To: design team. Subject: hand-controlled UFO drone, kick-off

Our online toy brand needs a hand-controlled UFO drone for children to fly indoors: a toy quadcopter inside a saucer-shaped cage, with no transmitter. The child tosses it up and it hovers. It climbs from a hand held below it and moves away from a hand beside it. It should react at 0.2 m.

Most of our returns on flying toys are broken propellers and toys that arrive dead or damaged. So:

- It must survive a 1 m drop onto a hard floor, and must not switch itself on in the parcel.
- A parent must be able to change a propeller with one small screwdriver.
- An 8.6 mm finger probe must not reach a turning blade.

Other targets:

- Volume: 300,000 a year.
- Size: it fits our standard mailer insert, 125 x 125 x 65 mm inside.
- Mass: 50 g at most, because it will hit people and furniture.
- Electrical rating: 3.7 V, 11 W in the hover.
- Flight time: 0.09 h (about 5.4 minutes) on a charge.
- Charging: from the micro-USB lead that we already pack with other toys (USB Micro-B plug, 5 V, 500 mA), within 90 minutes.
- Look: a metallic blue cage, with no loose wires in sight.

It will sell at about 25 dollars, so the factory cost has to stay under 7 dollars, coated and packed.

The maker is a toy moulder with a hand assembly line. Its presses do not reliably fill a wide part with walls under 1.0 mm, or a small one under 0.6 mm. Plan for that from the start, since it will cost us weight.

**Design reasoning**

**Lift comes first**

The 50 g limit sounds generous, but lift will set a tighter one. I start with a budget of 37 g. The 1.0 mm wall limit spoils it: the coated plastic alone comes to about 21.5 g. With 7 g of motors, an 8 g cell, and boards, leads, propellers and screws, the toy comes to 42.6 g, and I size the drive for that.

I assume that the cage costs a fifth of the thrust. Each rotor must then give 42.6 / 4 / 0.8 = 13.3 gf in the hover.

Would a bigger saucer help? The mailer would take one about 12% wider, with 40 mm propellers. But the openings can't grow, because of the finger probe, so the lattice gains mass with its area: about 4.5 g. Ideal hover power goes with mass to the power 1.5 over diameter, so it rises by some 4%. I stay at a 110 mm rim, with four 36 mm propellers on a 46 mm square. Neighbouring discs pass 10 mm apart.

The price decides the motors. Brushless ones would last longer, but each needs a three-phase driver. A brushed coreless motor needs one transistor and a diode. I choose the 6 x 15 mm size: 3.7 V, 65,000 rpm free, 0.9 ohm. Its torque constant is 3.7 V / 6,807 rad/s = 0.54 mN m per amp. The hover takes about 1 A, so 0.54 mN m, against 0.65 working and 1.5 at peak. At half charge and full throttle, the speed is (3.85 - 4.8 x 0.11 - 1.2 x 1.0) x 65,000 / 3.7, or about 37,000 rpm. That suits a propeller directly on the shaft, with no gears. The motor's own bushes are the only bearings.

On a low cell (3.6 V), I estimate 15.3 gf a rotor in free air. Four of them in the cage give 4 x 15.3 x 0.8 = 49 gf, or 49 / 42.6 = 1.15 times the weight. This margin governs later choices. A second cell would bring the toy to 50.6 g, over the limit even before its bay and leads.

One 300 mAh pouch cell it is. It may give 7.5 A. The controller pulses the motors, so in the hover the cell gives less than their 4 x 1 A: I estimate 3.27 A. At that it lasts 0.3 / 3.27 = 0.092 h.

**A cage that opens from the top**

I could split the saucer upright into two halves, but the seam would run through the pod and the cell's bay. Hanging the motors from the dome would tie the dome to the rest with wires. Instead, a lower frame carries everything, and an empty dome closes it at a level seam 31.5 mm above the feet. Four 1.4 x 8 screws come up through the rim's lugs and reach 3.1 mm into the dome. Undo those four and the propellers are free to pull off.

The frame is one moulding: rim, four guard rings, eight spokes, motor cups with peg feet, and the pod. Its tool needs four slides for the ports in the rim. That is a dearer tool, but at 300,000 a year it costs less than joining separate pieces by hand. The motor spokes widen from 3 to 5 mm under the lugs, to carry the rim past the screw heads.

Frame, dome and pod cover are ABS. Polycarbonate is tougher, but denser by 1.20 to 1.05: 3 g more on 21.5 g, which cuts the lift margin on a low cell to under a tenth. Polypropylene is lighter, but lacquer holds poorly on it, and the cage has to be metallic blue. ABS takes the lacquer well. Most walls are 1.0 to 1.1 mm, with about 1 degree of draft.

The gaps between the inner three guard rings are 8.5 and 8.1 mm, and the dome's widest window passes 8.4 mm. The band between the third ring and the rim is wider, so a fourth ring divides it.

**Motors, propellers and leads**

Each motor is pushed down into its cup past three crush ribs, onto a shoulder and a 1 mm bar across the cup. The pod cover has four arms that end in caps over the motors, with 0.2 mm above each can. So two screws hold the cover and keep all four motors in. The motors' leads run inside the arms, between frame and cover, to keyed plugs on the board.

The propellers are PA6, with blades 0.6 mm thick, the least that the maker fills. The bore is 0.70 to 0.76 mm on a 0.8 mm shaft, so it is always at least 0.04 mm tight. Nylon stretches over the shaft where a brittle plastic could split. Clockwise propellers carry a raised dot, and so do the two arms that take them, so a parent can match them.

**Sensing a hand**

Infrared echo is the cheap way. Four fixed side emitters would cover four directions. If the toy spins slowly, two emitters in opposite ports sweep all round, which saves two emitters, two lead pairs and two plugs. The other two ports stay empty. A third emitter looks down, beside the one receiver. A black polypropylene holder keeps the light of one from the other, and passes a landing blow from the receiver into a screw instead of its solder joints. Cut silicone tube shields the side emitters and grips them in their ports.

**The pod**

The cell lies between two die-cut foam pads, with 1 mm free above for swelling. A round 36 mm board sits over it. Behind the cell, a small upright board turns the micro-USB socket, charge lamp and slide switch toward the floor, where fingers reach them. The switch has a detent, and its knob ends 1.9 mm above the plane of the feet, so a flat carton floor can't rub it.

Assembly runs nearly all from above: motors, side emitters from outside, pad, cell, pad, knob, the joined boards with their optics, plugs, cover, propellers, dome. There are eight screws in two lengths, and six of them go in from below.

**Check against the brief**

- Size: met. 112 mm across the lugs, 57.5 mm high, in 125 x 125 x 65 mm.
- Mass: met at 42.6 g, though over my 37 g budget.
- Rating: 3.7 V met. Hover power is to be tested; I estimate (3.7 - 3.27 x 0.11) x 3.27 = 10.9 W at the board. That counts the fourth ring's mass, but not its shadow on about 1% of each disc. If that costs 1% of the lift, the hover takes 10.9 x 1.01^1.5 = 11.1 W, just over the rating. The boards' chips aren't in the model yet, and 0.2 g more is enough to reach 11 W.
- Flight time: to be tested. 0.092 h uses the whole cell, so there is almost no reserve. Drained at 11 times its hourly rate, a cell gives less than its rated charge, so a miss is likely.
- Charging: 0.3 Ah at 0.28 A is 64 minutes, about 70 with the final taper. To be tested, with room to spare.
- Propeller change: to be tested. Four screws and a pull take the old one off. Pressing the new one on pushes the shaft down onto the motor's end cap, which the cup's shoulder holds only by its edge. A parent would have to back it with the screwdriver, through a narrow window in the cup. So the bar carries the cap from below, starting 0.6 mm from the shaft's axis and 0.3 mm clear of the leads. It stands over the foot, so the parent can press with the toy on a table.
- Finger probe: not shown yet, though every drawn gap is under 8.6 mm. With three guard rings, the opening to the rim would be √(6.4² + 7.5²) = 9.9 mm, and a blade turns behind it. The fourth ring, 1.2 x 1.5 mm, leaves √(2.8² + 7.5²) = 8.0 mm, for about 0.5 g. The widest gap is then the 8.5 mm between two inner rings. That is only 0.1 mm under the probe, less than moulding tolerance and bending rings may take. So the moulded cage must be probed too, and its rings set closer if the probe passes.
- 1 m drop: to be tested. The energy is 0.0426 x 9.81 x 1 = 0.42 J. Blade tips pass the frame's lugs by only 1.7 mm, so a hard blow on the rim may touch one.
- Staying off in the parcel: to be tested.
- Reaction at 0.2 m: to be tested. The receiver looks down, so side echoes reach it weakly. If too weakly, a receiver must face sideways.
- Hovering from a toss and answering a hand: not shown. The flight program isn't part of this design yet, and must be written and flown.
- Look: met, but for two blue sleeves that can be seen in their channels. The cage is lacquered blue and the motors' leads are hidden. Each side emitter's pair lies in an open channel, where bare leads would show through the dome, so it runs in a thin blue sleeve from its emitter to the pod. Roofing the channels with a longer pod cover would hide the sleeves too, but add about 0.4 g and take the hover to 11.1 W. So this stays open until the brand says whether they may show.
- Cost: not costed. Parts, coating, assembly and packing must be summed against the 7 dollars before release. Brushed motors, direct drive, two side emitters and a one-piece frame serve it; the motors' four cut-offs add to it.

Two electrical margins need a guard. On a full cell at full throttle, the motors would draw 4 x 1.35 = 5.4 A through a plug rated for 5 A. So the controller holds full throttle to 1.2 A a motor, 4.8 A in all, which costs some climb. The electronics add about 0.1 A, so the current through the plug must still be measured.

And a jammed motor takes about 3 A, just where a resettable fuse would trip when cold. When warm, the same fuse might trip in a long climb. The controller stops a jammed motor first, but behind it each motor has a cut-off that doesn't depend on the controller. It opens when the mean current stays above 2 A for 0.2 s, and stays open until the toy is switched off. I estimate that a free motor starts in under 0.05 s. In 0.2 s, a jammed one warms its 0.31 g of copper by about 3² x 0.9 x 0.2 / (0.31 x 0.385) = 14 degrees. But a motor that jams at under two thirds throttle averages less than 3 x 2/3 = 2 A. There only the controller stops it. If that fails, the copper warms by up to 3² x 0.9 x 2/3 / (0.31 x 0.385) = 45 degrees a second. So the cut-off must be changed to catch that case, which must be tried too.

**What holds up the release**

Hover power and flight time lie within 2% of their limits, so they are tested first, on a toy with all four rings. If either misses, the propellers must lift more per watt, or frame and dome lose mass. The moulded cage must be probed, and the cut-offs and the controller's own stop tried on a jammed motor, cold and warm, at full and at part throttle, before any child flies the toy.

design.py (build123d, millimetres) builds the pieces and their assembly, and ends with product, the parts list, where each made piece names the folder of its shop programs. Its other words: bodies: what moves as one, the first standing still; joins: how the copies of a body hold; joints: a tree, each at 0 in the pose drawn; holds_by: the pair that keeps a setting, or hand, or load; stops: copies that meet at the end of a range; cables: drawn only; order: each copy with the way it comes from, and how far; show: about six seconds of the product at work; yearly: how many are made in a year; spec: the ratings, loads, sizes and flows of such a product; drives: what moves each axis; balances: it walks, flies, swims or balances; tolerances: datums, sizes and fits that matter, by piece. Part 1 of 2:

FILE: design.py
"""Hand-controlled caged UFO drone: a toy quadcopter in a moulded lattice saucer."""

from math import atan2, cos, degrees, hypot, radians, sin, tan

from build123d import *


POD_WALL, FLOOR_WALL, FRAME_WALL, COVER_WALL = 1.1, 1.0, 1.0, 1.0
DRAFT = 1.0
AXES = (0, 90, 180, 270)  # sensor spokes and narrow ribs
DIAGONALS = (45, 135, 225, 315)  # motors, lugs and wide ribs
ROTOR_SPACING = 46
ROTOR_R = ROTOR_SPACING / 2 / cos(radians(45))
DECK = 20.5  # top of pod, arms, cups and guard rings; the cover sits here
SEAM = 31.5  # the dome sits here

# Screws: pan head 1.4, thread-forming
PILOT_D, SCREW_HOLE_D, HEAD_HOLE_D = 1.1, 1.6, 2.9
PILOT_DEPTH, LEAD_IN = 3.6, 0.3

# Dome
DOME_R, HEIGHT, BRIM_CORNER = 55, 57.5, 1.8
DOME_WALL, SKIRT_WALL = 1.0, 1.1
SEAT_WALL, SEAT_W = 1.3, 10  # the skirt is thicker where the frame's tongues bear
DOME_LINE = [(0, HEIGHT), (15, HEIGHT), (37, 49.4), (DOME_R, 37.4)]  # control points, from the crown to the brim
DOME_DEPTHS = (1.35, 1.15, 1.05, 1.2)  # the inside lies so many walls below them: thickest at the gate, and even down the slope
CROWN_R, BRIM_R = 4.6, 52.6
RING_RADII, RING_W = (12, 19.3, 26.5, 36, 45.8), 1.9
WIDE_RIB_W, NARROW_RIB_W, WEB_W, WEB_DEPTH = 3.2, 2.2, 1.2, 0.4
WINDOW_CORNER = 0.5
NOTCH_ANGLE, NOTCH_H, NOTCH_CORNER = 22.5, 2.9, 0.8
POST_D, POST_BORE, POST_END = 3.9, 1.7, 48
DIMPLE_D, DIMPLE_DEPTH = 1.8, 0.2
LUG_R, DOME_LUG_D, DOME_LUG_TOP = 54.1, 3.1, 36.8

# Frame: rim, spokes and guard rings
RIM_R, RIM_LOWER_R, RIM_INNER_R = 54.4, 53.9, 52.8
RIM_STEP, RIM_BOTTOM = 29.9, 28
FRAME_LUG_D, LUG_SEAT = 3.8, 26.6  # the screw's head lies open under the lug, without a thin shroud
TONGUE_ANGLE, TONGUE_H, TONGUE_T, TONGUE_PLAY = 6, 1.2, 1.0, 0.2
GUARD_RINGS = [(26.2, 27.4, 19.2), (35.9, 37.1, 15.8), (45.2, 46.4, 19.1), (48.8, 50, 19)]  # inner radius, outer radius, underside; the last keeps a finger out under the rim
BOWL_LINE = [(46.8, DECK), (50.5, 23.1), (RIM_INNER_R, RIM_BOTTOM)]  # the spokes' upper edge
SPOKE_W, SPOKE_GROOVE_W = 3.0, 1.0
SPOKE_LINE = [(40, 15.8), (49, 19), (56.2, 26.3)]  # their lower edge
GUSSET_LINE = [(48.6, 21), (50.5, LUG_SEAT), (52.4, 29)]  # carries the spoke past the screw's head into the lug
BUTTRESS_W, BUTTRESS_FROM, BUTTRESS_TO = 5, 47, 51.5  # the spoke widens between these radii, into a cheek on each side of the head
CHANNEL_W, CHANNEL_BOTTOM = 4.8, 18.1
CHANNEL_LINE = [(46, CHANNEL_BOTTOM), (49.6, 19.4), (52.8, 22.4)]  # its underside, rising to the port
PORT_D, PORT_Z, PORT_FACE_R, PORT_BOX_W = 4.7, 25.2, 54, 6.9  # the port squeezes its sleeve by 0.3
PORT_SLOT = (3.4, 1.0, 28.7, 0.3)  # length, width, height above the floor, depth
CRADLE_R, CRADLE_T, CRADLE_W, CRADLE_TOP = 45.75, 1.6, 7.8, 26.6
CRADLE_SLOT = 3.2  # narrower than the emitter's flange, which stops on the cradle
SPOKE_HOLE_R, SPOKE_HOLE_D = 43.2, 1.8  # through the channel's floor, in front of the cradle
HOOK_R, HOOK_L, HOOK_T, HOOK_GAP = 31, 1.6, 1.3, 0.9

# Frame: pod, arms and motor cups
POD_R, POD_BOTTOM, POD_CORNER = 19.7, 3.6, 1.8
FLOOR = POD_BOTTOM + FLOOR_WALL
ARM_ROWS = [(13, 14, 9.5), (17, 10, 7.6), (21, 7, 5.6), (25, 5.8, 4.4), (30, 5.6, 4)]  # radius, width, depth
ARM_CORNER = 1.7
CUP_D, CUP_END, CUP_SHOULDER_D = 8.3, 3.4, 5.2
CUP_WINDOW_W, CUP_WINDOW_TOP = 3.8, 6
CUP_BAR_AT = 1.1  # a bar across the cup, outward of the motor's leads, carries its end cap when a propeller is pressed on
DUCT_W, DUCT_REACH, DUCT_BOTTOM = 1.6, 4.5, 7.2  # the motor leads' way, inside
FOOT_D = 2.4
BRIDGE_W, BRIDGE_TOP = FOOT_D + 0.2, 7  # carries the foot across the cup's end, under the motor's leads
COVER_SCREW_R, COVER_SCREW_SEAT = 21.6, 19.4
VENT_ANGLES, VENT_R, VENT_L, VENT_W = (16, 164, 196, 344), 16.7, 5, 1.3  # beyond the cell's ends

# Pod cover
COVER_LINE = [(0, 27), (12.8, 25), (14.2, 24.9), (17.6, 23.6), (POD_R, 21.4)]
COVER_ARM_TOP, COVER_ARM_SLOPE = 25.1, 4  # at the first row; degrees down toward the cap
CAP_TOP, CAP_HOLE_D = 25.6, 3.4
CAP_PLAY = 0.15  # at its mouth; the bore narrows onto the motor's top and steadies it
BEAD_R, BEAD_W = 13.5, 1.4
RAYS, RAY_H, RAY_START, RAY_END = 20, 0.3, 3.6, 12.4
SPINE_W, SPINE_FROM, SPINE_TO, SPINE_H = 2.2, 16.5, 27, 0.4
LOBE_W, LOBE_TOP = 4.4, 24.9
MARK_D, MARK_H, MARK_R = 1.4, 0.4, 25  # a raised dot on each clockwise propeller, and on the arm that takes it

# Motor: coreless 0615
MOTOR_D, MOTOR_L, MOTOR_Z = 6, 15, 9.4
SHAFT_D, SHAFT_OUT = 0.8, 5
CRUSH_RIBS, CRUSH_RIB_W, CRUSH_RIB_H, MOTOR_GRIP = (0, 120, 240), 0.9, 8, 0.2  # the can flattens these ribs by MOTOR_GRIP on the diameter
CAN_WALL, TUBE_D, BUSH_D, BUSH_L, TUBE_END = 0.25, 2, 1.5, 1.4, 4.6
MAGNET_D, WINDING_BORE, WINDING_D, END_CAP_H, COMMUTATOR_D = 4.2, 4.5, 5.2, 2.2, 1.3

# Propeller
PROP_D, PROP_Z = 36, 26.4
HUB_D, HUB_H, HUB_BORE, HUB_BORE_DEPTH = 3.2, 5.6, 0.7, 3  # the 0.8 shaft stretches the bore and bottoms in it, as on all such propellers
HUB_BORE_OVER = 0.06  # the most that the moulded bore may be over size
BLADE_T, CAMBER, LEADING_Z = 0.6, 0.06, 4.7
AIRFOIL = [(0, 0.4), (0.13, 0.85), (0.33, 1), (0.75, 1), (0.92, 0.9), (1, 0.5)]  # from the trailing edge: share of the chord, share of the thickness
BLADE_ROWS = [(0.6, -1.2, 1.2, 44), (3.5, -2.3, 1.7, 36), (6.5, -3.2, 2.2, 27), (10, -3.7, 2.4, 21), (14, -3.4, 2.3, 17),
              (16.8, -2.4, 1.8, 14), (PROP_D / 2, -1.1, 0.8, 13)]  # radius, trailing edge, leading edge, pitch angle
BLADE_ANGLES = (59, 79, 30, 102)

# Cell and its bay
CELL_L, CELL_W, CELL_T, CELL_TERRACE = 27, 20, 8, 3  # size 802025, 2 mm longer for its protection circuit; 28 x 20.5 x 8.3 at the most
PAD_L, PAD_W, PAD_T, PAD_CORNER = CELL_L - CELL_TERRACE, CELL_W, 1, 1
CELL_Z = FLOOR + PAD_T
BAY_L, BAY_W, BAY_TOP, BAY_WALL, BAY_SIDE, BAY_END = 28.6, 21, 10.5, 1.3, 13, 8  # flat walls, so long at the sides and at the ends
SWELLING, PARTS_H = 1, 1.3  # free room over the upper pad, for a thick cell that swells by 8%; the parts under the board

# Flight board
BOARD_D, BOARD_T = 36, 0.8
BOARD_Z = CELL_Z + CELL_T + PAD_T + SWELLING + PARTS_H
BOARD_TOP = BOARD_Z + BOARD_T
FRONT_SCREW, REAR_SCREW, BOARD_POST_D, LEDGE_R = (0.9, -15.2), (1.9, 15.9), 2.8, 15
CELL_LEAD_ANGLE, LEAD_NOTCH_R, LEAD_NOTCH_W = 22, 16.2, 4.2  # the cell's leads come up through a notch in the edge

# Port board: it hangs upright under the flight board, behind the cell, and its socket, switch and lamp face the floor
PORT_BOARD = Plane((0, BAY_W / 2 + BAY_WALL + 0.1, FLOOR + 0.1), x_dir=(-1, 0, 0), z_dir=(0, 1, 0))
PORT_BOARD_W, PORT_BOARD_H, PORT_BOARD_SIDE, PORT_BOARD_TOP = 24.6, BOARD_Z - PORT_BOARD.origin.Z, 6.5, (-5, 6.5)
GUIDE_TOP, PORT_PLAY = 9.5, 0.15
USB_AT, SWITCH_AT, CHARGE_LAMP_AT, HEADER_AT = (4, 2.7), (-6.5, 2.6), (10, 1.2), (2.8, PORT_BOARD_H - 2.5)
USB_W, USB_T, USB_BACK, USB_FRONT, USB_FLARE, USB_WALL = 7.4, 2.35, 1.6, 3.4, 0.3, 0.25  # USB 2.0 Micro-B receptacle: its mouth is 6.9 x 1.85
USB_PEGS, USB_TABS = (5, 1.46, 0.85), (7, -1.24, 0.6)  # the shell's four legs: distance apart, place along, hole
HEADER_PINS, HEADER_PITCH, HEADER_PIN, HEADER_T, HEADER_HOLE_D = 4, 1.27, 0.4, 2.1, 0.65
SWITCH_L, SWITCH_W, SWITCH_H, SWITCH_OFFSET, SWITCH_TRAVEL = 6.7, 2.6, 1.4, 0.3, 1.5
STEM_W, STEM_OUT, SWITCH_PEGS = 1.3, 1.5, [(-1.5, -0.33), (1.5, -0.33)]
KNOB_W, KNOB_T, KNOB_OUT, KNOB_PLAY = 3.1, 2.1, 1.7, 0.1  # it stands KNOB_OUT proud of the pod's floor
KNOB_FLANGE_W, KNOB_FLANGE_T, KNOB_LIFT = 7, 1.5, 0.28  # the flange slides on the floor, with KNOB_LIFT free under the switch
CHARGE_WINDOW_D = 1.3

# Lamp and optics
RECEIVER_AT, RECEIVER_D, RECEIVER_TIP = (-4, -14.7), 4.6, 0.8
LED_D, LED_FLANGE_D, LAMP_D, LAMP_TIP = 3, 3.8, 5, 28.2  # T-1 and T-1 3/4 lamps
LED_L, LED_FLANGE_H, LAMP_FLANGE_D, LAMP_L, LED_PITCH, RECEIVER_PITCH, RECEIVER_L = 5.2, 1, 5.8, 8.6, 2.54, 1.27, 6.8
DOWN_EMITTER_AT, EMITTER_RECESS = (5.2, -14.4), 1  # its lens lies this far inside the holder
HOLDER_WALL, HOLDER_GRIP, HOLDER_SEAT, HOLDER_PLAY = 0.8, 0.05, 2.2, 0.15
HOLDER_BRIDGE, HOLDER_BRIDGE_W = 3.4, 3.4
BOARD_POSTS = [(FRONT_SCREW, BOARD_Z - HOLDER_BRIDGE), (REAR_SCREW, BOARD_Z)]  # place, top: the front one lies under the holder's bridge
SLEEVE_D, SLEEVE_BORE, SLEEVE_END = 5, 2.8, 53.6
BOOT_END, BOOT_WALL, BOOT_W, BOOT_H, SIDE_LEGS = 41.3, 0.25, 3.1, 4.1, 4  # the side emitter's heat-shrink
LEG, LEG_OUT = 0.45, 0.5  # square legs; all legs and pins are clipped this far past the board

# Plugs
POWER_PITCH, POWER_RIM, POWER_BACK, POWER_FRONT, POWER_H, POWER_MATED = 1.2, 0.9, 2, 2.5, 1.4, 1.55  # Molex Pico-EZmate, pressed in from above
SIGNAL_PITCH, SIGNAL_W, SIGNAL_BACK, SIGNAL_FRONT, SIGNAL_H, SIGNAL_HEAD = 0.8, 3.8, 1.4, 1.3, 1.75, 1.1  # JST SUR, pushed in from the side
SOCKET_WALL, PLUG_GRIP, CELL_WAYS = 0.35, 0.04, 4
MOTOR_SOCKET_R, EMITTER_SOCKET_R, CELL_SOCKET_R = 13.6, 13, 7
POWER_LEAD_D, EMITTER_LEAD_D = 0.6, 0.4  # AWG 28 and 32

UP = (Align.CENTER, Align.CENTER, Align.MIN)
DOWN = (Align.CENTER, Align.CENTER, Align.MAX)


def lean(height, angle=DRAFT):
    """How far a drafted wall leans over a height."""
    return height * tan(radians(angle))


def polar(radius, angle, z=0):
    return (radius * cos(radians(angle)), radius * sin(radians(angle)), z)


def floor_spot(at, height):
    """The place in plan of a point at a height over the port board's face."""
    spot = PORT_BOARD.from_local_coords((*at, BOARD_T + height))
    return (spot.X, spot.Y)


def turned(angles):
    return Locations(*[Rot(0, 0, angle) for angle in angles])


def rib(r0, r1, width, top, bottom, draft=DRAFT):
    """A radial bar along X that narrows downward from its top."""
    with BuildPart() as bar:
        with BuildSketch(Plane.YZ.offset(r0)):
            low = width / 2 - lean(top - bottom, draft)
            Polygon((-low, bottom), (low, bottom), (width / 2, top), (-width / 2, top), align=None)
        extrude(amount=r1 - r0)
    return bar.part


def pilot(depth=PILOT_DEPTH):
    """A blind hole for a thread-forming screw, from z = 0 upward."""
    with BuildPart() as hole:
        with BuildSketch(Plane.XZ):
            Polygon((0, 0), (PILOT_D / 2 + 0.2, 0), (PILOT_D / 2, LEAD_IN), (PILOT_D / 2 - lean(depth, DRAFT / 2), depth), (0, depth), align=None)
        revolve(axis=Axis.Z)
    return hole.part


# ---------------------------------------------------------------- dome

def dome_body(depth=0.0, skirt=0.0, bottom=SEAM):
    """The dome as a solid, lowered by depth and with its skirt drawn in by skirt."""
    line = [(r, z - depth * share) for (r, z), share in zip(DOME_LINE, DOME_DEPTHS)]
    with BuildPart() as dome:
        with BuildSketch(Plane.XZ) as side:
            with BuildLine():
                Bezier(*line)
                Polyline(line[-1], (DOME_R + 1, bottom), (0, bottom), line[0])
            make_face()
            foot = DOME_R - skirt + lean(SEAM - bottom)
            Polygon((0, bottom), (foot, bottom), (foot - lean(HEIGHT + 1 - bottom), HEIGHT + 1), (0, HEIGHT + 1), align=None, mode=Mode.INTERSECT)
            fillet(side.vertices().sort_by_distance((*line[-1], 0))[0], BRIM_CORNER - skirt)
        revolve(axis=Axis.Z)
    return dome.part


def dome_windows():
    """The openings between ribs and rings, in plan."""
    with BuildSketch() as plan:
        Circle(BRIM_R)
        for radius in reversed(RING_RADII):
            Circle(radius + RING_W / 2, mode=Mode.SUBTRACT)
            Circle(radius - RING_W / 2)
        Circle(CROWN_R, mode=Mode.SUBTRACT)
        with PolarLocations(0, 4, start_angle=DIAGONALS[0]):
            Rectangle(DOME_R, WIDE_RIB_W, align=(Align.MIN, Align.CENTER), mode=Mode.SUBTRACT)
        with PolarLocations(RING_RADII[0], 4):
            Rectangle(DOME_R, NARROW_RIB_W, align=(Align.MIN, Align.CENTER), mode=Mode.SUBTRACT)
        fillet(plan.vertices(), WINDOW_CORNER)
    return plan.sketch


def skirt_notch():
    """One of the eight notches in the skirt's edge, cut along X."""
    width = 2 * DOME_R * sin(radians(NOTCH_ANGLE / 2))
    with BuildPart() as notch:
        with BuildSketch(Plane.YZ.offset(BRIM_R - 2)):
            with Locations((0, SEAM)):
                RectangleRounded(width, 2 * NOTCH_H, NOTCH_CORNER)
        extrude(amount=6)
    return notch.part


def make_dome():
    with BuildPart() as webs:
        add(dome_body(DOME_WALL / 2, SKIRT_WALL / 2))
        add(dome_body(DOME_WALL + WEB_DEPTH, SKIRT_WALL, SEAM - 1), mode=Mode.SUBTRACT)
        with BuildSketch():
            with PolarLocations(0, 4, start_angle=DIAGONALS[0]):
                Rectangle(LUG_R - DOME_LUG_D / 4, WEB_W, align=(Align.MIN, Align.CENTER))  # the wide ribs' webs run into the bosses
            with PolarLocations(RING_RADII[0], 4):
                Rectangle(BRIM_R - 0.2 - RING_RADII[0], WEB_W, align=(Align.MIN, Align.CENTER))
        extrude(amount=HEIGHT, mode=Mode.INTERSECT)
    with BuildPart() as bosses:
        with Locations(*[polar(LUG_R, angle, SEAM) for angle in DIAGONALS]):
            Cone(DOME_LUG_D / 2 + 0.02, DOME_LUG_D / 2 + lean(10), 10, align=UP)
        add(dome_body(DOME_WALL * 0.6, SKIRT_WALL * 0.6), mode=Mode.INTERSECT)
    seat_h = DOME_LINE[-1][1] - SEAM
    with BuildPart() as seats:
        with Locations((0, 0, SEAM)):
            with PolarLocations(DOME_R, 4):
                Box(4 * SEAT_WALL, SEAT_W, seat_h + DOME_WALL, align=UP)
            Cone(DOME_R - SEAT_WALL, DOME_R - SEAT_WALL - lean(2 * seat_h), 2 * seat_h, align=UP, mode=Mode.SUBTRACT)
        add(dome_body(DOME_WALL * 0.6, SKIRT_WALL * 0.6), mode=Mode.INTERSECT)
    with BuildPart() as dome:
        add(dome_body())
        add(dome_body(DOME_WALL, SKIRT_WALL, SEAM - 1), mode=Mode.SUBTRACT)
        add([webs.part, bosses.part, seats.part])
        with PolarLocations(0, 8, start_angle=NOTCH_ANGLE):
            add(skirt_notch(), mode=Mode.SUBTRACT)
        # The hollow post under the crown
        post_h = HEIGHT - DOME_WALL / 2 - POST_END
        with Locations((0, 0, POST_END)):
            Cone(POST_D / 2 - lean(post_h), POST_D / 2, post_h, align=UP)
        fillet(dome.edges().filter_by(GeomType.CIRCLE).filter_by_position(Axis.Z, POST_END - 0.01, POST_END + 0.01), 0.4)
        with Locations((0, 0, POST_END)):
            Cone(POST_BORE / 2, POST_BORE / 2 - lean(post_h - 1), post_h - 1, align=UP, mode=Mode.SUBTRACT)
        with BuildSketch(Plane.XZ) as lug:
            lug_r = DOME_LUG_D / 2
            Polygon((0, SEAM), (lug_r, SEAM), (lug_r - lean(DOME_LUG_TOP - SEAM), DOME_LUG_TOP), (0, DOME_LUG_TOP), align=None)
            fillet(lug.vertices().group_by(Axis.Y)[-1].sort_by(Axis.X)[-1], 0.6)
        lug = revolve(axis=Axis.Z, mode=Mode.PRIVATE)
        with Locations(*[polar(LUG_R, angle) for angle in DIAGONALS]):
            add(lug)
        with Locations(*[polar(LUG_R, angle, SEAM) for angle in DIAGONALS]):
            add(pilot(), mode=Mode.SUBTRACT)
        spot, normal = dome_body().find_intersection_points(Axis((RING_RADII[2], 0, HEIGHT), (0, 0, -1)))[0]
        with turned(DIAGONALS):
            with Locations(Plane(spot, z_dir=normal).offset(-DIMPLE_DEPTH)):
                Cone(DIMPLE_D / 2 - 0.2, DIMPLE_D / 2 + 0.4, 3 * DIMPLE_DEPTH, align=UP, mode=Mode.SUBTRACT)
        extrude(dome_windows(), amount=HEIGHT + 1, dir=(0, 0, 1), mode=Mode.SUBTRACT)
    return dome.part


# ---------------------------------------------------------------- frame

def cover_arm_top(radius):
    return COVER_ARM_TOP - lean(radius - ARM_ROWS[0][0], COVER_ARM_SLOPE)


def arm_body(upward, inset=0.0):
    """An arm along X, lofted from the pod to the cup: the frame's below the deck, the cover's above. With inset, its hollow."""
    way = 1 if upward else -1
    with BuildPart() as arm:
        for radius, width, depth in ARM_ROWS:
            depth = (cover_arm_top(radius) - DECK if upward else depth) - inset
            half, past = width / 2 - inset, 0.5 * bool(inset)
            with BuildSketch(Plane.YZ.offset(radius)) as row:
                near, far = half + lean(past, 2 * DRAFT), half - lean(depth, 2 * DRAFT)
                corners = [(-near, DECK - way * past), (near, DECK - way * past), (far, DECK + way * depth), (-far, DECK + way * depth)]
                Polygon(*corners[::way], align=None)
                fillet(row.vertices().group_by(Axis.Y)[-1 if upward else 0], ARM_CORNER - inset)
        loft()
    return arm.part


def pod_body(inset=0.0, bottom=POD_BOTTOM):
    """The pod's tub. With inset, its hollow."""
    top = POD_R - inset
    with BuildPart() as pod:
        with BuildSketch(Plane.XZ) as side:
            Polygon((0, bottom), (top - lean(DECK - bottom), bottom), (top, DECK), (0, DECK), align=None)
            fillet(side.vertices().group_by(Axis.Y)[0].sort_by(Axis.X)[-1], POD_CORNER - inset)
        revolve(axis=Axis.Z)
    return pod.part


def motor_cup():
    """A cup with its foot and its lead duct, which faces -X."""
    foot_r, top_r = FOOT_D / 2, CUP_D / 2
    waist_z = CUP_END + top_r
    waist_r = top_r - lean(DECK - waist_z, 0.8)
    with BuildPart() as cup:
        with BuildSketch(Plane.XZ) as side:
            with BuildLine():
                Polyline((foot_r, CUP_END + 0.2), (foot_r - lean(CUP_END), 0), (0, 0), (0, DECK), (top_r, DECK), (waist_r, waist_z))
                RadiusArc((waist_r, waist_z), (foot_r, CUP_END + 0.2), top_r + 0.1)
            make_face()
            fillet(side.vertices().group_by(Axis.Y)[0].sort_by(Axis.X)[-1], 0.6)
        revolve(axis=Axis.Z)
        with BuildSketch(Plane.XY.offset(DECK - 2)):
            with Locations((-DUCT_REACH / 2 - FRAME_WALL, 0)):
                RectangleRounded(DUCT_REACH + 0.3, DUCT_W + 2 * FRAME_WALL + 0.2, 1)
        extrude(amount=DUCT_BOTTOM - FRAME_WALL - DECK + 2, taper=DRAFT)
    return cup.part


def cup_room():
    """The motor's bore with its shoulder and crush ribs, the space under it with its bar, and the duct."""
    bore_r, low_r, crest = MOTOR_D / 2 + 0.01, CUP_SHOULDER_D / 2, (MOTOR_D - MOTOR_GRIP) / 2
    with BuildPart() as crush_rib:
        with BuildSketch(Plane.XY.offset(MOTOR_Z)):
            with Locations((crest, 0)):
                Rectangle(1, CRUSH_RIB_W, align=(Align.MIN, Align.CENTER))
        extrude(amount=CRUSH_RIB_H, taper=0.6)
        chamfer(crush_rib.edges().group_by(Axis.Z)[-1].sort_by(Axis.X)[0], 0.3)
    with BuildPart() as room:
        with BuildSketch(Plane.XZ):
            Polygon((0, CUP_WINDOW_TOP), (low_r - lean(MOTOR_Z - CUP_WINDOW_TOP), CUP_WINDOW_TOP), (low_r, MOTOR_Z), (bore_r, MOTOR_Z),
                    (bore_r + lean(DECK - MOTOR_Z - 0.3, 0.8), DECK - 0.3), (bore_r + 0.35, DECK), (0, DECK), align=None)
        revolve(axis=Axis.Z)
        with turned(CRUSH_RIBS):
            add(crush_rib.part, mode=Mode.SUBTRACT)
        with Locations((CUP_BAR_AT, 0)):
            add(rib(-MOTOR_D / 2, MOTOR_D / 2, FRAME_WALL, MOTOR_Z, CUP_WINDOW_TOP - 0.2, -DRAFT / 2), rotation=(0, 0, 90), mode=Mode.SUBTRACT)
        with BuildSketch(Plane.XY.offset(DECK)):
            with Locations((-DUCT_REACH / 2, 0)):
                RectangleRounded(DUCT_REACH + 0.3, DUCT_W + 0.3, 0.4)
        extrude(amount=DUCT_BOTTOM - DECK, taper=DRAFT)
    return room.part


def under_bowl(lower, start):
    """The ring between the bowl line and a lower line, over a short arc on both sides of X."""
    with BuildPart() as ring:
        with BuildSketch(Plane.XZ.rotated((0, 0, -10))):
            with BuildLine():
                ThreePointArc(*lower)
                outer = max(lower[-1][0], RIM_INNER_R + 0.5)
                Polyline(lower[-1], (outer, RIM_STEP), (RIM_INNER_R + 0.2, RIM_STEP), (RIM_INNER_R + 0.2, RIM_BOTTOM + 0.2), BOWL_LINE[-1])
                ThreePointArc(*BOWL_LINE)
                Polyline(BOWL_LINE[0], (start, DECK), (start, lower[0][1]), lower[0])
            make_face()
        revolve(axis=Axis.Z, revolution_arc=20)
    return ring.part


def buttress(width, z, height):
    """The spoke's widening end, in plan, drafted away from z."""
    with BuildPart() as wedge:
        with BuildSketch(Plane.XY.offset(z)):
            side = [(BUTTRESS_FROM, (width - BUTTRESS_W + SPOKE_W) / 2), (BUTTRESS_TO, width / 2), (RIM_LOWER_R - 0.1, width / 2)]
            Polygon(*[(r, -half) for r, half in side], *side[::-1], align=None)
        extrude(amount=height, taper=DRAFT / 2)
    return wedge.part


def motor_spoke():
    """From the cup out and up to the lug, along X."""
    lug_r = FRAME_LUG_D / 2
    with BuildPart() as lug:
        with BuildSketch(Plane.XZ):
            Polygon((0, LUG_SEAT), (lug_r - lean(RIM_STEP - LUG_SEAT), LUG_SEAT), (lug_r, RIM_STEP), (lug_r - 0.2, SEAM), (0, SEAM), align=None)
        revolve(axis=Axis.Z)
    foot, top = GUSSET_LINE[0][1], GUSSET_LINE[-1][1]
    with BuildPart() as gusset:
        with BuildSketch(Plane.XZ):
            Polygon(*GUSSET_LINE, (LUG_R, top), (LUG_R, LUG_SEAT), (BOWL_LINE[1][0] + 0.5, foot + 1), align=None)
        extrude(amount=BUTTRESS_W, both=True)
        add(buttress(BUTTRESS_W - 0.25, DECK, SEAM - DECK), mode=Mode.INTERSECT)
    bow = under_bowl(SPOKE_LINE, ROTOR_R + 2)
    with BuildPart() as spoke:
        with Locations((LUG_R, 0)):
            add(lug.part)
        add(gusset.part)
        add(rib(ROTOR_R, LUG_R - HEAD_HOLE_D / 2 + 0.2, SPOKE_W + 0.5, RIM_STEP, SPOKE_LINE[0][1] - 1) & bow)
        add(buttress(BUTTRESS_W, RIM_STEP - 0.5, SPOKE_LINE[0][1] - RIM_STEP) & bow)
    return spoke.part


def sensor_spoke():
    """A channel from the pod to the port's barrel, with a cradle for the emitter, along X."""
    half = PORT_BOX_W / 2
    with BuildPart() as spoke:
        with BuildSketch(Plane.YZ.offset(CRADLE_R)):
            with BuildLine():
                ThreePointArc((-half, PORT_Z), (0, PORT_Z - half), (half, PORT_Z))
                Polyline((half, PORT_Z), (half + 0.1, RIM_STEP), (-half - 0.1, RIM_STEP), (-half, PORT_Z))
            make_face()
        extrude(amount=PORT_FACE_R - CRADLE_R)
        add(under_bowl(SPOKE_LINE, ROTOR_R), mode=Mode.INTERSECT)
        add(rib(POD_R - FRAME_WALL / 2, DOME_R, CHANNEL_W + 0.25, PORT_Z, CHANNEL_BOTTOM - 1) & under_bowl(CHANNEL_LINE, POD_R - FRAME_WALL / 2))
        with BuildSketch(Plane.XY.offset(DECK)):
            with Locations((CRADLE_R, 0)):
                Rectangle(CRADLE_T, CRADLE_W)
        extrude(amount=CRADLE_TOP - DECK, taper=DRAFT)
        with BuildSketch(Plane.YZ.offset(CRADLE_R)):
            with Locations((0, PORT_Z + BOOT_H / 2)):
                SlotOverall(2 * BOOT_H + 0.1, CRADLE_SLOT, rotation=90)
        extrude(amount=CRADLE_T, both=True, mode=Mode.SUBTRACT)
    return spoke.part


def spoke_rooms():
    """The channels and grooves in the spokes, all open upward."""
    inner_w, floor, end = CHANNEL_W - 2 * FRAME_WALL, CHANNEL_BOTTOM + FRAME_WALL, CRADLE_R - 1.5
    with BuildPart() as groove:
        add(rib(GUARD_RINGS[1][1] + 0.6, GUARD_RINGS[2][0] - 0.6, SPOKE_GROOVE_W + 0.3, RIM_STEP, SPOKE_LINE[0][1]))
        with BuildSketch(Plane.XZ):
            with BuildLine():
                lower = ThreePointArc(*[(r - 0.4 * k, z + FRAME_WALL) for k, (r, z) in enumerate(SPOKE_LINE)])
                Polyline(lower @ 1, ((lower @ 1).X, RIM_STEP), (ROTOR_R, RIM_STEP), (ROTOR_R, (lower @ 0).Y), lower @ 0)
            make_face()
        extrude(amount=SPOKE_W, both=True, mode=Mode.INTERSECT)
    with BuildPart() as rooms:
        with turned(DIAGONALS):
            add(groove.part)
        with turned(AXES[::2]):
            add(rib(POD_R - 2 * FRAME_WALL, end, inner_w, DECK, floor))
        with turned(AXES[1::2]):
            add(rib(COVER_SCREW_R + 2.6, end, inner_w, DECK, floor))
    return rooms.part


def pod_room():
    """The hollow of pod, arms and cups."""
    with BuildPart() as arm:
        add(arm_body(False, FRAME_WALL))
        with Locations((ROTOR_R, 0, DECK)):
            Cylinder(CUP_D / 2 + 0.1, 2 * DECK, mode=Mode.SUBTRACT)
    with BuildPart() as room:
        add(pod_body(POD_WALL, FLOOR))
        with turned(DIAGONALS):
            add(arm.part)
            with Locations((ROTOR_R, 0)):
                add(cup_room())
        with PolarLocations(ROTOR_R, 4, start_angle=DIAGONALS[0], rotate=False):
            with Locations((0, 0, BRIDGE_TOP)):
                Box(MOTOR_D, BRIDGE_W, BRIDGE_TOP, align=DOWN, mode=Mode.SUBTRACT)
    return room.part


def pod_fittings():
    """The cell's bay, posts and ledges for the flight board, and guides for the port board"""
    root, face = FLOOR - 0.2, PORT_BOARD.origin.Y + BOARD_T + PORT_PLAY
    with BuildPart() as guide:
        add(rib(face, POD_R - 3.8, FRAME_WALL, GUIDE_TOP, root, -DRAFT / 2), rotation=(0, 0, 90))
        chamfer(guide.edges().group_by(Axis.Z)[-1].sort_by(Axis.Y)[0], 1)
    with BuildPart() as fittings:
        for angles, inside, length in ((AXES[::2], BAY_L, BAY_END), (AXES[1::2], BAY_W, BAY_SIDE)):
            with PolarLocations((inside + BAY_WALL) / 2, 2, start_angle=angles[0]):
                add(rib(-length / 2, length / 2, BAY_WALL, BAY_TOP, root, -DRAFT / 2), rotation=(0, 0, 90))
        for at, inside in ((RECEIVER_AT, RECEIVER_D), (DOWN_EMITTER_AT, LED_FLANGE_D)):
            clear = inside / 2 + HOLDER_WALL + HOLDER_PLAY
            with Locations((*at, BAY_TOP)):
                Cone(clear - lean(BAY_TOP - root, DRAFT / 2), clear, BAY_TOP - root, align=DOWN, mode=Mode.SUBTRACT)
        with turned(AXES[::2]):
            add(rib(LEDGE_R, POD_R - 0.7, FRAME_WALL, BOARD_Z, root, -DRAFT / 2))
        with GridLocations(PORT_BOARD_W - FRAME_WALL, 0, 2, 1):
            add(guide.part)
        for at, top in BOARD_POSTS:
            with Locations((*at, root)):
                Cone(BOARD_POST_D / 2 + lean(top - root, DRAFT / 2), BOARD_POST_D / 2, top - root, align=UP)
            with turned([degrees(atan2(at[1], at[0]))]):
                add(rib(hypot(*at) + 1, POD_R - 0.7, FRAME_WALL, top - 0.5, root, -DRAFT / 2))
        add(pod_body(POD_WALL / 2), mode=Mode.INTERSECT)
    return fittings.part


def pod_holes():
    """Pilots in the posts; in the floor, vents and the openings for the optics, the charging socket and its lamp, and the switch."""
    with BuildSketch() as usb:
        with Locations(floor_spot(USB_AT, USB_T / 2)):
            RectangleRounded(USB_W + 2 * (USB_FLARE + PORT_PLAY), USB_T + 2 * (USB_FLARE + PORT_PLAY), 0.5)
    with BuildSketch() as optics:
        for at, outside in ((RECEIVER_AT, RECEIVER_D), (DOWN_EMITTER_AT, LED_D + 2 * HOLDER_WALL)):
            with Locations(at):
                Circle(outside / 2 + HOLDER_PLAY)
    with BuildPart() as holes:
        with BuildSketch(Plane.XY.offset(POD_BOTTOM)):
            add([usb.sketch, optics.sketch])
            with Locations(*[Pos(polar(VENT_R, angle)) * Rot(0, 0, angle + 90) for angle in VENT_ANGLES]):
                SlotOverall(VENT_L, VENT_W)
            with Locations(floor_spot(SWITCH_AT, KNOB_PLAY + KNOB_T / 2)):
                RectangleRounded(KNOB_W + SWITCH_TRAVEL + 2 * PORT_PLAY, KNOB_T + 2 * PORT_PLAY, 0.3)
            with Locations(floor_spot(CHARGE_LAMP_AT, CHARGE_WINDOW_D / 4)):
                Circle(CHARGE_WINDOW_D / 2)
        extrude(amount=FLOOR_WALL + LEAD_IN)
        with BuildSketch(Plane.XY.offset(FLOOR - LEAD_IN)):
            add([usb.sketch, optics.sketch])
        extrude(amount=2 * LEAD_IN, taper=-35)
        with Locations(*[(*at, top) for at, top in BOARD_POSTS]):
            add(pilot(PILOT_DEPTH + 1), rotation=(180, 0, 0))
    return holes.part


def port_bore():
    """The port with its chamfer, and the slot above it, along X."""
    length, width, z, depth = PORT_SLOT
    with BuildPart() as bore:
        with Locations(Plane.YZ.offset(PORT_FACE_R) * Pos(0, PORT_Z)):
            Cylinder(PORT_D / 2, 2 * (PORT_FACE_R - BOWL_LINE[0][0]))
            with Locations((0, 0, -0.3)):
                Cone(PORT_D / 2, PORT_D / 2 + 0.4, 0.4, align=UP)
        with BuildSketch(Plane.YZ.offset(PORT_FACE_R - depth)):
            with Locations((0, z)):
                SlotOverall(length, width)
        extrude(amount=1)
    return bore.part


def spoke_windows():
    """A hole in front of each cradle, and the openings under the wire hooks, through which the mould forms them."""
    with BuildPart() as windows:
        with Locations(*[polar(SPOKE_HOLE_R, angle, CHANNEL_BOTTOM + FRAME_WALL) for angle in AXES]):
            Cylinder(SPOKE_HOLE_D / 2, 2 * FRAME_WALL, align=DOWN)
        with turned(AXES[::2]):
            with Locations((HOOK_R, HOOK_GAP / 2, DECK)):
                Box(HOOK_L + 0.4, CHANNEL_W - 2 * FRAME_WALL - HOOK_GAP, DECK - CHANNEL_BOTTOM, align=DOWN)
    return windows.part


def screw_holes():
    """Counterbored from below: one in each lug, two under the cover."""
    with BuildPart() as holes:
        for radius, angles, seat, top in ((LUG_R, DIAGONALS, LUG_SEAT, SEAM), (COVER_SCREW_R, AXES[1::2], COVER_SCREW_SEAT, DECK)):
            with Locations(*[polar(radius, angle, seat) for angle in angles]):
                Cone(SCREW_HOLE_D / 2 + lean(top - seat), SCREW_HOLE_D / 2, top - seat, align=UP)
                Cone(HEAD_HOLE_D / 2 + lean(6), HEAD_HOLE_D / 2, 6, align=DOWN)
    return holes.part


def cup_windows():
    """In the cups' ends, on both sides of the bridge that carries the foot."""
    with BuildPart() as windows:
        with Locations(*[polar(ROTOR_R, angle, CUP_WINDOW_TOP) for angle in DIAGONALS]):
            with GridLocations(0, BRIDGE_W + CUP_D / 2, 1, 2):
                Box(CUP_WINDOW_W, CUP_D / 2, CUP_WINDOW_TOP, align=DOWN)
    return windows.part


def tongues_and_hooks():
    """Tongues that centre the dome, and hooks that keep the emitters' leads down"""
    outer, root, top = DOME_R - SEAT_WALL - TONGUE_PLAY, PORT_Z, SEAM + TONGUE_H
    inner = outer - TONGUE_T
    with BuildPart() as tabs:
        with BuildSketch(Plane.XZ.rotated((0, 0, -TONGUE_ANGLE / 2))):
            Polygon((inner - lean(top - root), root), (outer, root), (outer, top - 0.3), (outer - 0.3, top), (inner, top), align=None)
        tongue = revolve(axis=Axis.Z, revolution_arc=TONGUE_ANGLE, mode=Mode.PRIVATE)
        with turned(AXES):
            add(tongue)
        with turned(AXES[::2]):
            with Locations((HOOK_R, CHANNEL_W / 2 - 0.1, DECK)):
                Box(HOOK_L, CHANNEL_W - FRAME_WALL - HOOK_GAP - 0.2, HOOK_T, align=(Align.CENTER, Align.MAX, Align.MIN))
    return tabs.part


def make_frame():
    with BuildPart() as frame:
        with BuildSketch(Plane.XZ):
            Polygon((RIM_INNER_R, RIM_BOTTOM), (RIM_LOWER_R, RIM_BOTTOM), (RIM_LOWER_R, RIM_STEP - 0.4), (RIM_R, RIM_STEP), (RIM_R, SEAM),
                    (RIM_INNER_R + lean(SEAM - RIM_BOTTOM), SEAM), align=None)
            for inner, outer, bottom in GUARD_RINGS:
                slope = lean(DECK - bottom)
                Polygon((inner + slope, bottom), (outer - slope, bottom), (outer, DECK), (inner, DECK), align=None)
        revolve(axis=Axis.Z)
        add(pod_body())
        with turned(DIAGONALS):
            add([arm_body(False), motor_spoke(), Pos(ROTOR_R, 0) * motor_cup()])
        with turned(AXES):
            add(sensor_spoke())
        add([pod_room(), spoke_rooms(), cup_windows(), screw_holes(), spoke_windows()], mode=Mode.SUBTRACT)
        add([pod_fittings(), tongues_and_hooks()])
        add(pod_holes(), mode=Mode.SUBTRACT)
        with turned(AXES):
            add(port_bore(), mode=Mode.SUBTRACT)
    return frame.part


# ---------------------------------------------------------------- pod cover

def cover_body(inset=0.0):
    """The cover as a solid: shell, arms and motor caps. With inset, its hollow."""
    crown, bead_in, bead_out, shoulder, edge = COVER_LINE
    base = DECK - 0.5 * bool(inset)
    with BuildPart() as cap:
        radius, top = (MOTOR_D / 2 + CAP_PLAY, MOTOR_Z + MOTOR_L + 0.2) if inset else (CUP_D / 2, CAP_TOP)
        with BuildSketch(Plane.XZ) as side:
            Polygon((0, base), (radius, base), (MOTOR_D / 2 - 0.02 if inset else radius - lean(top - base), top), (0, top), align=None)
            if not inset:
                fillet(side.vertices().group_by(Axis.Y)[-1].sort_by(Axis.X)[-1], 0.6)
        revolve(axis=Axis.Z)
    with BuildPart() as cover:
        with BuildSketch(Plane.XZ):
            with BuildLine():
                arc = ThreePointArc((bead_out[0], bead_out[1] - inset), (shoulder[0] - 0.6 * inset, shoulder[1] - 0.8 * inset), (edge[0] - inset, edge[1] - 0.3 * inset))
                Polyline(arc @ 1, (POD_R - inset, base), (0, base), (0, crown[1] - inset), (bead_in[0], bead_in[1] - inset), arc @ 0)
            make_face()
        revolve(axis=Axis.Z)
        with turned(DIAGONALS):
            add(arm_body(True, inset))
            with Locations((ROTOR_R, 0)):
                add(cap.part)
    return cover.part


def cover_skin():
    """The cover's outside: screw lobes, a spine on each arm, the bead, the sunburst and the propellers' marks."""
    crown, bead_in = COVER_LINE[:2]
    top_at = lambda r: crown[1] + (bead_in[1] - crown[1]) * r / bead_in[0]
    with BuildPart() as lobe:
        with BuildSketch(Plane.XY.offset(DECK)):
            with Locations((COVER_SCREW_R - 3, 0)):
                SlotCenterToCenter(6, LOBE_W)
        extrude(amount=LOBE_TOP - DECK, taper=2 * DRAFT)
        fillet(lobe.edges().group_by(Axis.Z)[-1], 1.2)
    with BuildPart() as spine:
        with BuildSketch():
            SlotOverall(SPINE_TO - SPINE_FROM, SPINE_W)
        extrude(amount=SPINE_H + 0.4, taper=2 * COVER_ARM_SLOPE)
        fillet(spine.edges().group_by(Axis.Z)[-1], SPINE_H - 0.1)
    middle = (SPINE_FROM + SPINE_TO) / 2
    with BuildPart() as cover:
        add(cover_body())
        with turned(AXES):
            add(lobe.part)
        with turned(DIAGONALS):
            with Locations(Pos(middle, 0, cover_arm_top(middle) - 0.4) * Rot(0, COVER_ARM_SLOPE, 0)):
                add(spine.part)
        with BuildSketch(Plane.XZ):
            with Locations((BEAD_R, bead_in[1])):
                Circle(BEAD_W / 2)
        revolve(axis=Axis.Z)
        with BuildSketch(Plane.XZ.rotated((0, 0, 90 / RAYS))):
            Polygon((RAY_START, top_at(RAY_START) - RAY_H), (RAY_END, top_at(RAY_END) - RAY_H), (RAY_END, top_at(RAY_END) + RAY_H),
                    (RAY_START, top_at(RAY_START) + RAY_H), align=None)
        ray = revolve(axis=Axis.Z, revolution_arc=180 / RAYS, mode=Mode.PRIVATE)
        with PolarLocations(0, RAYS):
            add(ray)
        with Locations(*[polar(MARK_R, angle, cover_arm_top(MARK_R)) for angle in DIAGONALS[::2]]):
            Cone(MARK_D / 2 + MARK_H / 2, MARK_D / 2, SPINE_H + MARK_H, align=UP)
    return cover.part


def cover_room():
    """The cover's hollow, with tunnels for the emitters' leads and pilots for its screws."""
    with BuildPart() as room:
        add(cover_body(COVER_WALL))
        for angles, end in ((AXES[::2], COVER_SCREW_R + 0.9), (AXES[1::2], COVER_SCREW_R - PILOT_D / 2 - COVER_WALL - 0.1)):
            with turned(angles):
                add(rib(POD_R - 5, end, LOBE_W - 2 * COVER_WALL - 0.2, LOBE_TOP - COVER_WALL - 0.2, DECK - 0.5, -DRAFT))
        with Locations(*[polar(COVER_SCREW_R, angle, DECK) for angle in AXES[1::2]]):
            add(pilot())
    return room.part


def cover_holes():
    """For the lamp and the four shafts."""
    with BuildPart() as holes:
        with Locations((0, 0, DECK + COVER_WALL)):
            Cylinder(LAMP_D / 2 + 0.2, 10, align=UP)
            with PolarLocations(ROTOR_R, 4, start_angle=DIAGONALS[0]):
                Cylinder(CAP_HOLE_D / 2, 10, align=UP)
    return holes.part


def make_pod_cover():
    with BuildPart() as cover:
        add(cover_skin())
        add([cover_room(), cover_holes()], mode=Mode.SUBTRACT)
    return cover.part


# ---------------------------------------------------------------- propellers

def camber_line(row, hand):
    """Trailing edge, crest and leading edge of a blade's section; hand is 1 if it turns anticlockwise."""
    _, trailing, leading, pitch = row
    width = leading - trailing
    drop, crest = lean(width, pitch), CAMBER * width / cos(radians(pitch)) ** 2
    return [(hand * trailing, LEADING_Z - drop), (hand * (trailing + leading) / 2, LEADING_Z - drop / 2 + crest), (hand * leading, LEADING_Z)]


def propeller(hand):
    with BuildPart() as blade:
        for row in BLADE_ROWS:
            radius, _, _, pitch = row
            with BuildSketch(Plane.YZ.offset(radius)):
                with BuildLine():
                    camber = ThreePointArc(*camber_line(row, hand), mode=Mode.PRIVATE)
                    spots = [(camber @ along, share * BLADE_T / cos(radians(pitch))) for along, share in AIRFOIL]
                    back, face = [Spline(*[(spot.X, spot.Y + way * height / 2) for spot, height in spots]) for way in (1, -1)]
                    Line(back @ 0, face @ 0)
                    Line(back @ 1, face @ 1)
                make_face()
        loft()
    with BuildPart() as prop:
        Cylinder(HUB_D / 2, HUB_H, align=UP)
        fillet(prop.edges().filter_by(GeomType.CIRCLE), 0.4)
        with PolarLocations(0, 2):
            add(blade.part)
        Cylinder(HUB_BORE / 2, HUB_BORE_DEPTH, align=UP, mode=Mode.SUBTRACT)
        Cone(HUB_BORE / 2 + 0.3, HUB_BORE / 2, 0.3, align=UP, mode=Mode.SUBTRACT)
        if hand < 0:
            with Locations((0, 0, HUB_H)):
                Cone(MARK_D / 2 + MARK_H / 2, MARK_D / 2, MARK_H, align=UP)
    return prop.part


def make_propeller_cw():
    return propeller(-1)


def make_propeller_ccw():
    return propeller(1)


# ---------------------------------------------------------------- boards, holder, sleeve, knob and pad

# Where the sockets stand on the flight board; their leads leave outward
MOTOR_SOCKETS = [Pos(polar(MOTOR_SOCKET_R, angle)) * Rot(0, 0, angle + 90) for angle in DIAGONALS]
EMITTER_SOCKETS = [Pos(polar(EMITTER_SOCKET_R, angle)) * Rot(0, 0, angle + 90) for angle in AXES[::2]]
CELL_SOCKET = Pos(polar(CELL_SOCKET_R, CELL_LEAD_ANGLE)) * Rot(0, 0, CELL_LEAD_ANGLE + 90)
HEADER_ABOVE = floor_spot(HEADER_AT, HEADER_T / 2)  # where the port board's pins come through

LAMP_Z = LAMP_TIP - LAMP_L
RECEIVER_Z = RECEIVER_TIP + RECEIVER_L
DOWN_EMITTER_Z = POD_BOTTOM + EMITTER_RECESS + LED_L
SIDE_EMITTER_R = CRADLE_R + CRADLE_T / 2 + BOOT_WALL
SLEEVE_R = SIDE_EMITTER_R + LED_FLANGE_H
KNOB_TOP = PORT_BOARD.origin.Z + SWITCH_AT[1] - SWITCH_OFFSET - SWITCH_W / 2 - KNOB_LIFT


def flight_board_outline():
    with BuildSketch() as outline:
        Circle(BOARD_D / 2)
        with PolarLocations(LEAD_NOTCH_R, 1, start_angle=CELL_LEAD_ANGLE):
            RectangleRounded(BOARD_D / 2, LEAD_NOTCH_W, 1, align=(Align.MIN, Align.CENTER), mode=Mode.SUBTRACT)
    return outline.sketch


def make_flight_board():
    rows = [([(0, 0), DOWN_EMITTER_AT], LED_PITCH, 2, 0.9), ([RECEIVER_AT], RECEIVER_PITCH, 3, 0.75),
            ([HEADER_ABOVE], HEADER_PITCH, HEADER_PINS, HEADER_HOLE_D), ([FRONT_SCREW, REAR_SCREW], 0, 1, SCREW_HOLE_D)]
    outline = flight_board_outline()
    with BuildPart() as board:
        with BuildSketch():
            add(outline)
            for places, pitch, count, drill in rows:
                with Locations(*places):
                    with GridLocations(pitch, 0, count, 1):
                        Circle(drill / 2, mode=Mode.SUBTRACT)
        extrude(amount=BOARD_T)
    return board.part


def port_board_outline():
    half, (left, right) = PORT_BOARD_W / 2, PORT_BOARD_TOP
    with BuildSketch() as outline:
        Polygon((-half, 0), (half, 0), (half, PORT_BOARD_SIDE), (right, PORT_BOARD_H), (left, PORT_BOARD_H), (-half, PORT_BOARD_SIDE), align=None)
        chamfer(outline.vertices().group_by(Axis.Y)[0], 0.5)
    return outline.sketch


def make_port_board():
    outline = port_board_outline()
    with BuildPart() as board:
        with BuildSketch():
            add(outline)
            with Locations(HEADER_AT):
                with GridLocations(HEADER_PITCH, 0, HEADER_PINS, 1):
                    Circle(HEADER_HOLE_D / 2, mode=Mode.SUBTRACT)
            with Locations(SWITCH_AT):
                with Locations(*SWITCH_PEGS):
                    Circle(0.45, mode=Mode.SUBTRACT)
            with Locations(USB_AT):
                with Locations(*usb_legs(USB_PEGS)):
                    Circle(USB_PEGS[2] / 2, mode=Mode.SUBTRACT)
                with Locations(*usb_legs(USB_TABS)):
                    SlotOverall(1.3, USB_TABS[2], rotation=90, mode=Mode.SUBTRACT)
        extrude(amount=BOARD_T)
    return board.part


def holder_tubes():
    """Place, and half section, of the outside of the receiver's tube and of the emitter's."""
    wide, narrow, neck = RECEIVER_D / 2 + HOLDER_WALL, LED_FLANGE_D / 2 + HOLDER_WALL, LED_D / 2 + HOLDER_WALL
    mouth, step = RECEIVER_Z - HOLDER_SEAT, DOWN_EMITTER_Z - LED_FLANGE_H - HOLDER_WALL
    grown = lambda z: lean(BOARD_Z - z, DRAFT / 2)
    return [(RECEIVER_AT, [(0, mouth), (wide - 0.1, mouth), (wide - 0.1 + grown(mouth), BOARD_Z), (0, BOARD_Z)]),
            (DOWN_EMITTER_AT, [(0, POD_BOTTOM), (neck - LEAD_IN, POD_BOTTOM), (neck - 0.05, POD_BOTTOM + LEAD_IN), (neck, step), (narrow, step + 0.4),
                               (narrow + grown(step), BOARD_Z), (0, BOARD_Z)])]


def spun(at, outline):
    """A half section, revolved about the upright at a place."""
    with BuildPart() as body:
        with BuildSketch(Plane.XZ):
            Polygon(*outline, align=None)
        revolve(axis=Axis.Z)
    return Pos(at) * body.part


def holder_upper_room():
    """What opens toward the board: the room over the receiver's roof, the emitter's seat, and the screw's hole."""
    roof, seat = RECEIVER_Z + HOLDER_WALL, DOWN_EMITTER_Z - LED_FLANGE_H
    room, flange, body = RECEIVER_D / 2 - 0.1, LED_FLANGE_D / 2 + 0.05, (LED_D - HOLDER_GRIP) / 2
    grown = lambda z: lean(BOARD_Z - z, DRAFT / 2)
    with BuildPart() as rooms:
        add(spun(RECEIVER_AT, [(0, roof), (room, roof), (room + grown(roof), BOARD_Z), (0, BOARD_Z)]))
        add(spun(DOWN_EMITTER_AT, [(0, POD_BOTTOM), (body, POD_BOTTOM), (body, seat - 0.15), (body + 0.15, seat), (flange, seat), (flange + grown(seat), BOARD_Z), (0, BOARD_Z)]))
        with Locations((*RECEIVER_AT, RECEIVER_Z)):
            Box(2 * RECEIVER_PITCH + 0.9, 1, HOLDER_WALL, align=UP)
        with Locations((*FRONT_SCREW, BOARD_Z)):
            Cylinder(SCREW_HOLE_D / 2, HOLDER_BRIDGE, align=DOWN)
    return rooms.part

def make_optics_holder():
    """Two black tubes, which the board shuts at the top, keep the down emitter's light from the receiver and set both square.
    The receiver's back lies on a roof; a blow on it passes through the bridge into the front screw and its post"""
    mouth, bore = RECEIVER_Z - HOLDER_SEAT, (RECEIVER_D - HOLDER_GRIP) / 2
    tubes, room = [spun(at, outline) for at, outline in holder_tubes()], holder_upper_room()
    seat = spun(RECEIVER_AT, [(0, mouth), (bore + 0.15, mouth), (bore, mouth + LEAD_IN), (bore, RECEIVER_Z), (0, RECEIVER_Z)])
    with BuildPart() as holder:
        add(tubes)
        with BuildSketch(Plane.XY.offset(BOARD_Z)):
            for at in (RECEIVER_AT, DOWN_EMITTER_AT):
                SlotCenterPoint(tuple((a + b) / 2 for a, b in zip(at, FRONT_SCREW)), at, HOLDER_BRIDGE_W)
        extrude(amount=-HOLDER_BRIDGE, taper=DRAFT / 2)
        add([room, seat], mode=Mode.SUBTRACT)
    return holder.part


def tube(outer, bore, length):
    with BuildPart() as piece:
        with BuildSketch():
            Circle(outer / 2)
            Circle(bore / 2, mode=Mode.SUBTRACT)
        extrude(amount=length)
    return piece.part


def make_side_sleeve():
    return tube(SLEEVE_D, SLEEVE_BORE, SLEEVE_END - SLEEVE_R)


def knob_notch():
    """The room for the switch's stem, with its lead-in, open upward and toward -Y."""
    half, floor = (STEM_W + KNOB_PLAY) / 2, KNOB_TOP - STEM_OUT - KNOB_PLAY
    side = [(half, floor), (half, KNOB_TOP - LEAD_IN), (half + LEAD_IN, KNOB_TOP)]
    with BuildPart() as notch:
        with BuildSketch(Plane.XZ):
            Polygon(*side, *[(-x, z) for x, z in side[::-1]], align=None)
        extrude(amount=LEAD_IN - SWITCH_H)
    return notch.part


def make_switch_knob():
    """A button through the pod's floor; its flange lies between floor and switch"""
    tip, near, notch = POD_BOTTOM - KNOB_OUT, (Align.CENTER, Align.MIN), knob_notch()
    with BuildPart() as knob:
        with BuildSketch(Plane.XY.offset(KNOB_TOP)):
            RectangleRounded(KNOB_W, KNOB_T, 0.3, align=near)
        extrude(amount=tip - KNOB_TOP, taper=DRAFT / 2)
        fillet(knob.edges().group_by(Axis.Z)[0], 0.2)
        with BuildSketch(Plane.XY.offset(KNOB_TOP)):
            RectangleRounded(KNOB_FLANGE_W, KNOB_FLANGE_T, 0.5, align=near)
        extrude(amount=FLOOR + 0.02 - KNOB_TOP)
        add(notch, mode=Mode.SUBTRACT)
    return knob.part


def make_cell_pad():
    with BuildPart() as pad:
        with BuildSketch():
            RectangleRounded(PAD_L, PAD_W, PAD_CORNER)
        extrude(amount=PAD_T)
    return pad.part


# ---------------------------------------------------------------- bought parts

def make_motor_can():
    """Drawn steel can, with the tube that carries magnet and bushes."""
    outer, inner, lid = MOTOR_D / 2, MOTOR_D / 2 - CAN_WALL, MOTOR_L - 0.4
    with BuildPart() as can:
        with BuildSketch(Plane.XZ):
            Polygon((inner, 0), (outer - 0.1, 0), (outer, 0.2), (outer, MOTOR_L - 0.2), (outer - 0.2, MOTOR_L), (BUSH_D / 2, MOTOR_L), (BUSH_D / 2, TUBE_END),
                    (TUBE_D / 2, TUBE_END), (TUBE_D / 2, lid), (inner, lid), align=None)
        revolve(axis=Axis.Z)
    return can.part


def make_motor_magnet():
    return tube(MAGNET_D, TUBE_D, MOTOR_L - TUBE_END - 0.4)


def make_motor_bush():
    return tube(BUSH_D, SHAFT_D + 0.04, BUSH_L)


def make_motor_end_cap():
    """The plastic cap with its two wire brushes."""
    with BuildPart() as cap:
        Cylinder(MOTOR_D / 2 - CAN_WALL, END_CAP_H, align=UP)
        with Locations((0, 0, 0.8)):
            Cylinder(MAGNET_D / 2, END_CAP_H, align=UP, mode=Mode.SUBTRACT)
        with Locations((0, 0, 1.6)):
            with PolarLocations(COMMUTATOR_D / 2 + 0.11, 2):
                with Locations((0, 0.8)):
                    Box(0.2, 3, 0.5)
    return cap.part


def make_motor_shaft():
    with BuildPart() as shaft:
        with Locations((0, 0, 0.85)):
            Cylinder(SHAFT_D / 2, MOTOR_L + SHAFT_OUT - 0.85, align=UP)
        chamfer(shaft.edges().filter_by(GeomType.CIRCLE), 0.1)
    return shaft.part


def make_motor_winding():
    """The ironless copper cup on its disc and commutator."""
    disc, top = END_CAP_H + 0.5, MOTOR_L - 1
    with BuildPart() as winding:
        with BuildSketch(Plane.XZ):
            Polygon((SHAFT_D / 2, 1.1), (COMMUTATOR_D / 2, 1.1), (COMMUTATOR_D / 2, disc), (WINDING_D / 2, disc), (WINDING_D / 2, top), (WINDING_BORE / 2, top),
                    (WINDING_BORE / 2, disc + 0.9), (0.8, disc + 0.9), (0.8, TUBE_END - 0.1), (SHAFT_D / 2, TUBE_END - 0.1), align=None)
        revolve(axis=Axis.Z)
    return winding.part


def lens(diameter, flange_d, length, legs, pitch=LED_PITCH, count=2):
    """A leaded epoxy lamp: its base on z = 0, its lens toward +z."""
    with BuildPart() as lamp:
        Cylinder(diameter / 2, length, align=UP)
        fillet(lamp.edges().sort_by(Axis.Z)[-1], diameter / 2 - 0.05)
        if flange_d:
            Cylinder(flange_d / 2, LED_FLANGE_H, align=UP)
        with GridLocations(pitch, 0, count, 1):
            Box(LEG, LEG, legs, align=DOWN)
    return lamp.part


def make_lamp():
    return lens(LAMP_D, LAMP_FLANGE_D, LAMP_L, LAMP_Z - BOARD_Z + LEG_OUT)


def make_side_emitter():
    return lens(LED_D, LED_FLANGE_D, LED_L, SIDE_LEGS)


def make_emitter_boot():
    """Black heat-shrink over the side emitter's flange and its two joints, each of which lies in its own insulation."""
    tail = SIDE_EMITTER_R - BOOT_END
    with BuildPart() as boot:
        with BuildSketch():
            SlotOverall(BOOT_H, BOOT_W)
        extrude(amount=-tail)
        with Locations((0, 0, -BOOT_WALL)):
            Cylinder(LED_FLANGE_D / 2 + BOOT_WALL, BOOT_WALL + LED_FLANGE_H, align=UP)
        Cylinder(LED_FLANGE_D / 2, LED_FLANGE_H, align=UP, mode=Mode.SUBTRACT)
        with GridLocations(LED_PITCH, 0, 2, 1):
            Cylinder(LEG, tail, align=DOWN, mode=Mode.SUBTRACT)
    return boot.part


def make_down_emitter():
    return lens(LED_D, LED_FLANGE_D, LED_L, BOARD_TOP + LEG_OUT - DOWN_EMITTER_Z)


def make_receiver():
    return lens(RECEIVER_D, 0, RECEIVER_L, BOARD_TOP + LEG_OUT - RECEIVER_Z, RECEIVER_PITCH, 3)


def make_cell():
    """The pouch, and its protection circuit folded onto the terrace at +X."""
    with BuildPart() as cell:
        with Locations((-CELL_TERRACE / 2, 0)):
            Box(CELL_L - CELL_TERRACE, CELL_W, CELL_T, align=UP)
        fillet(cell.edges(), 1)
        with Locations((CELL_L / 2, 0, 1)):
            Box(CELL_TERRACE + 1, CELL_W - 3, CELL_T / 2, align=(Align.MAX, Align.CENTER, Align.MIN))
    return cell.part


def power_plug_outline(ways, grip=0.0):
    """The plug in plan: its leads leave toward -Y, and a key on each side lets it in one way only."""
    width, back = POWER_PITCH * (ways - 1) + 2 * POWER_RIM + 0.2 + grip, POWER_BACK - 2 * SOCKET_WALL
    with BuildSketch() as outline:
        with Locations((0, back)):
            Rectangle(width - 0.6, back + POWER_FRONT, align=(Align.CENTER, Align.MAX))
            Rectangle(width, back + POWER_FRONT - 1, align=(Align.CENTER, Align.MAX))
    return outline.sketch
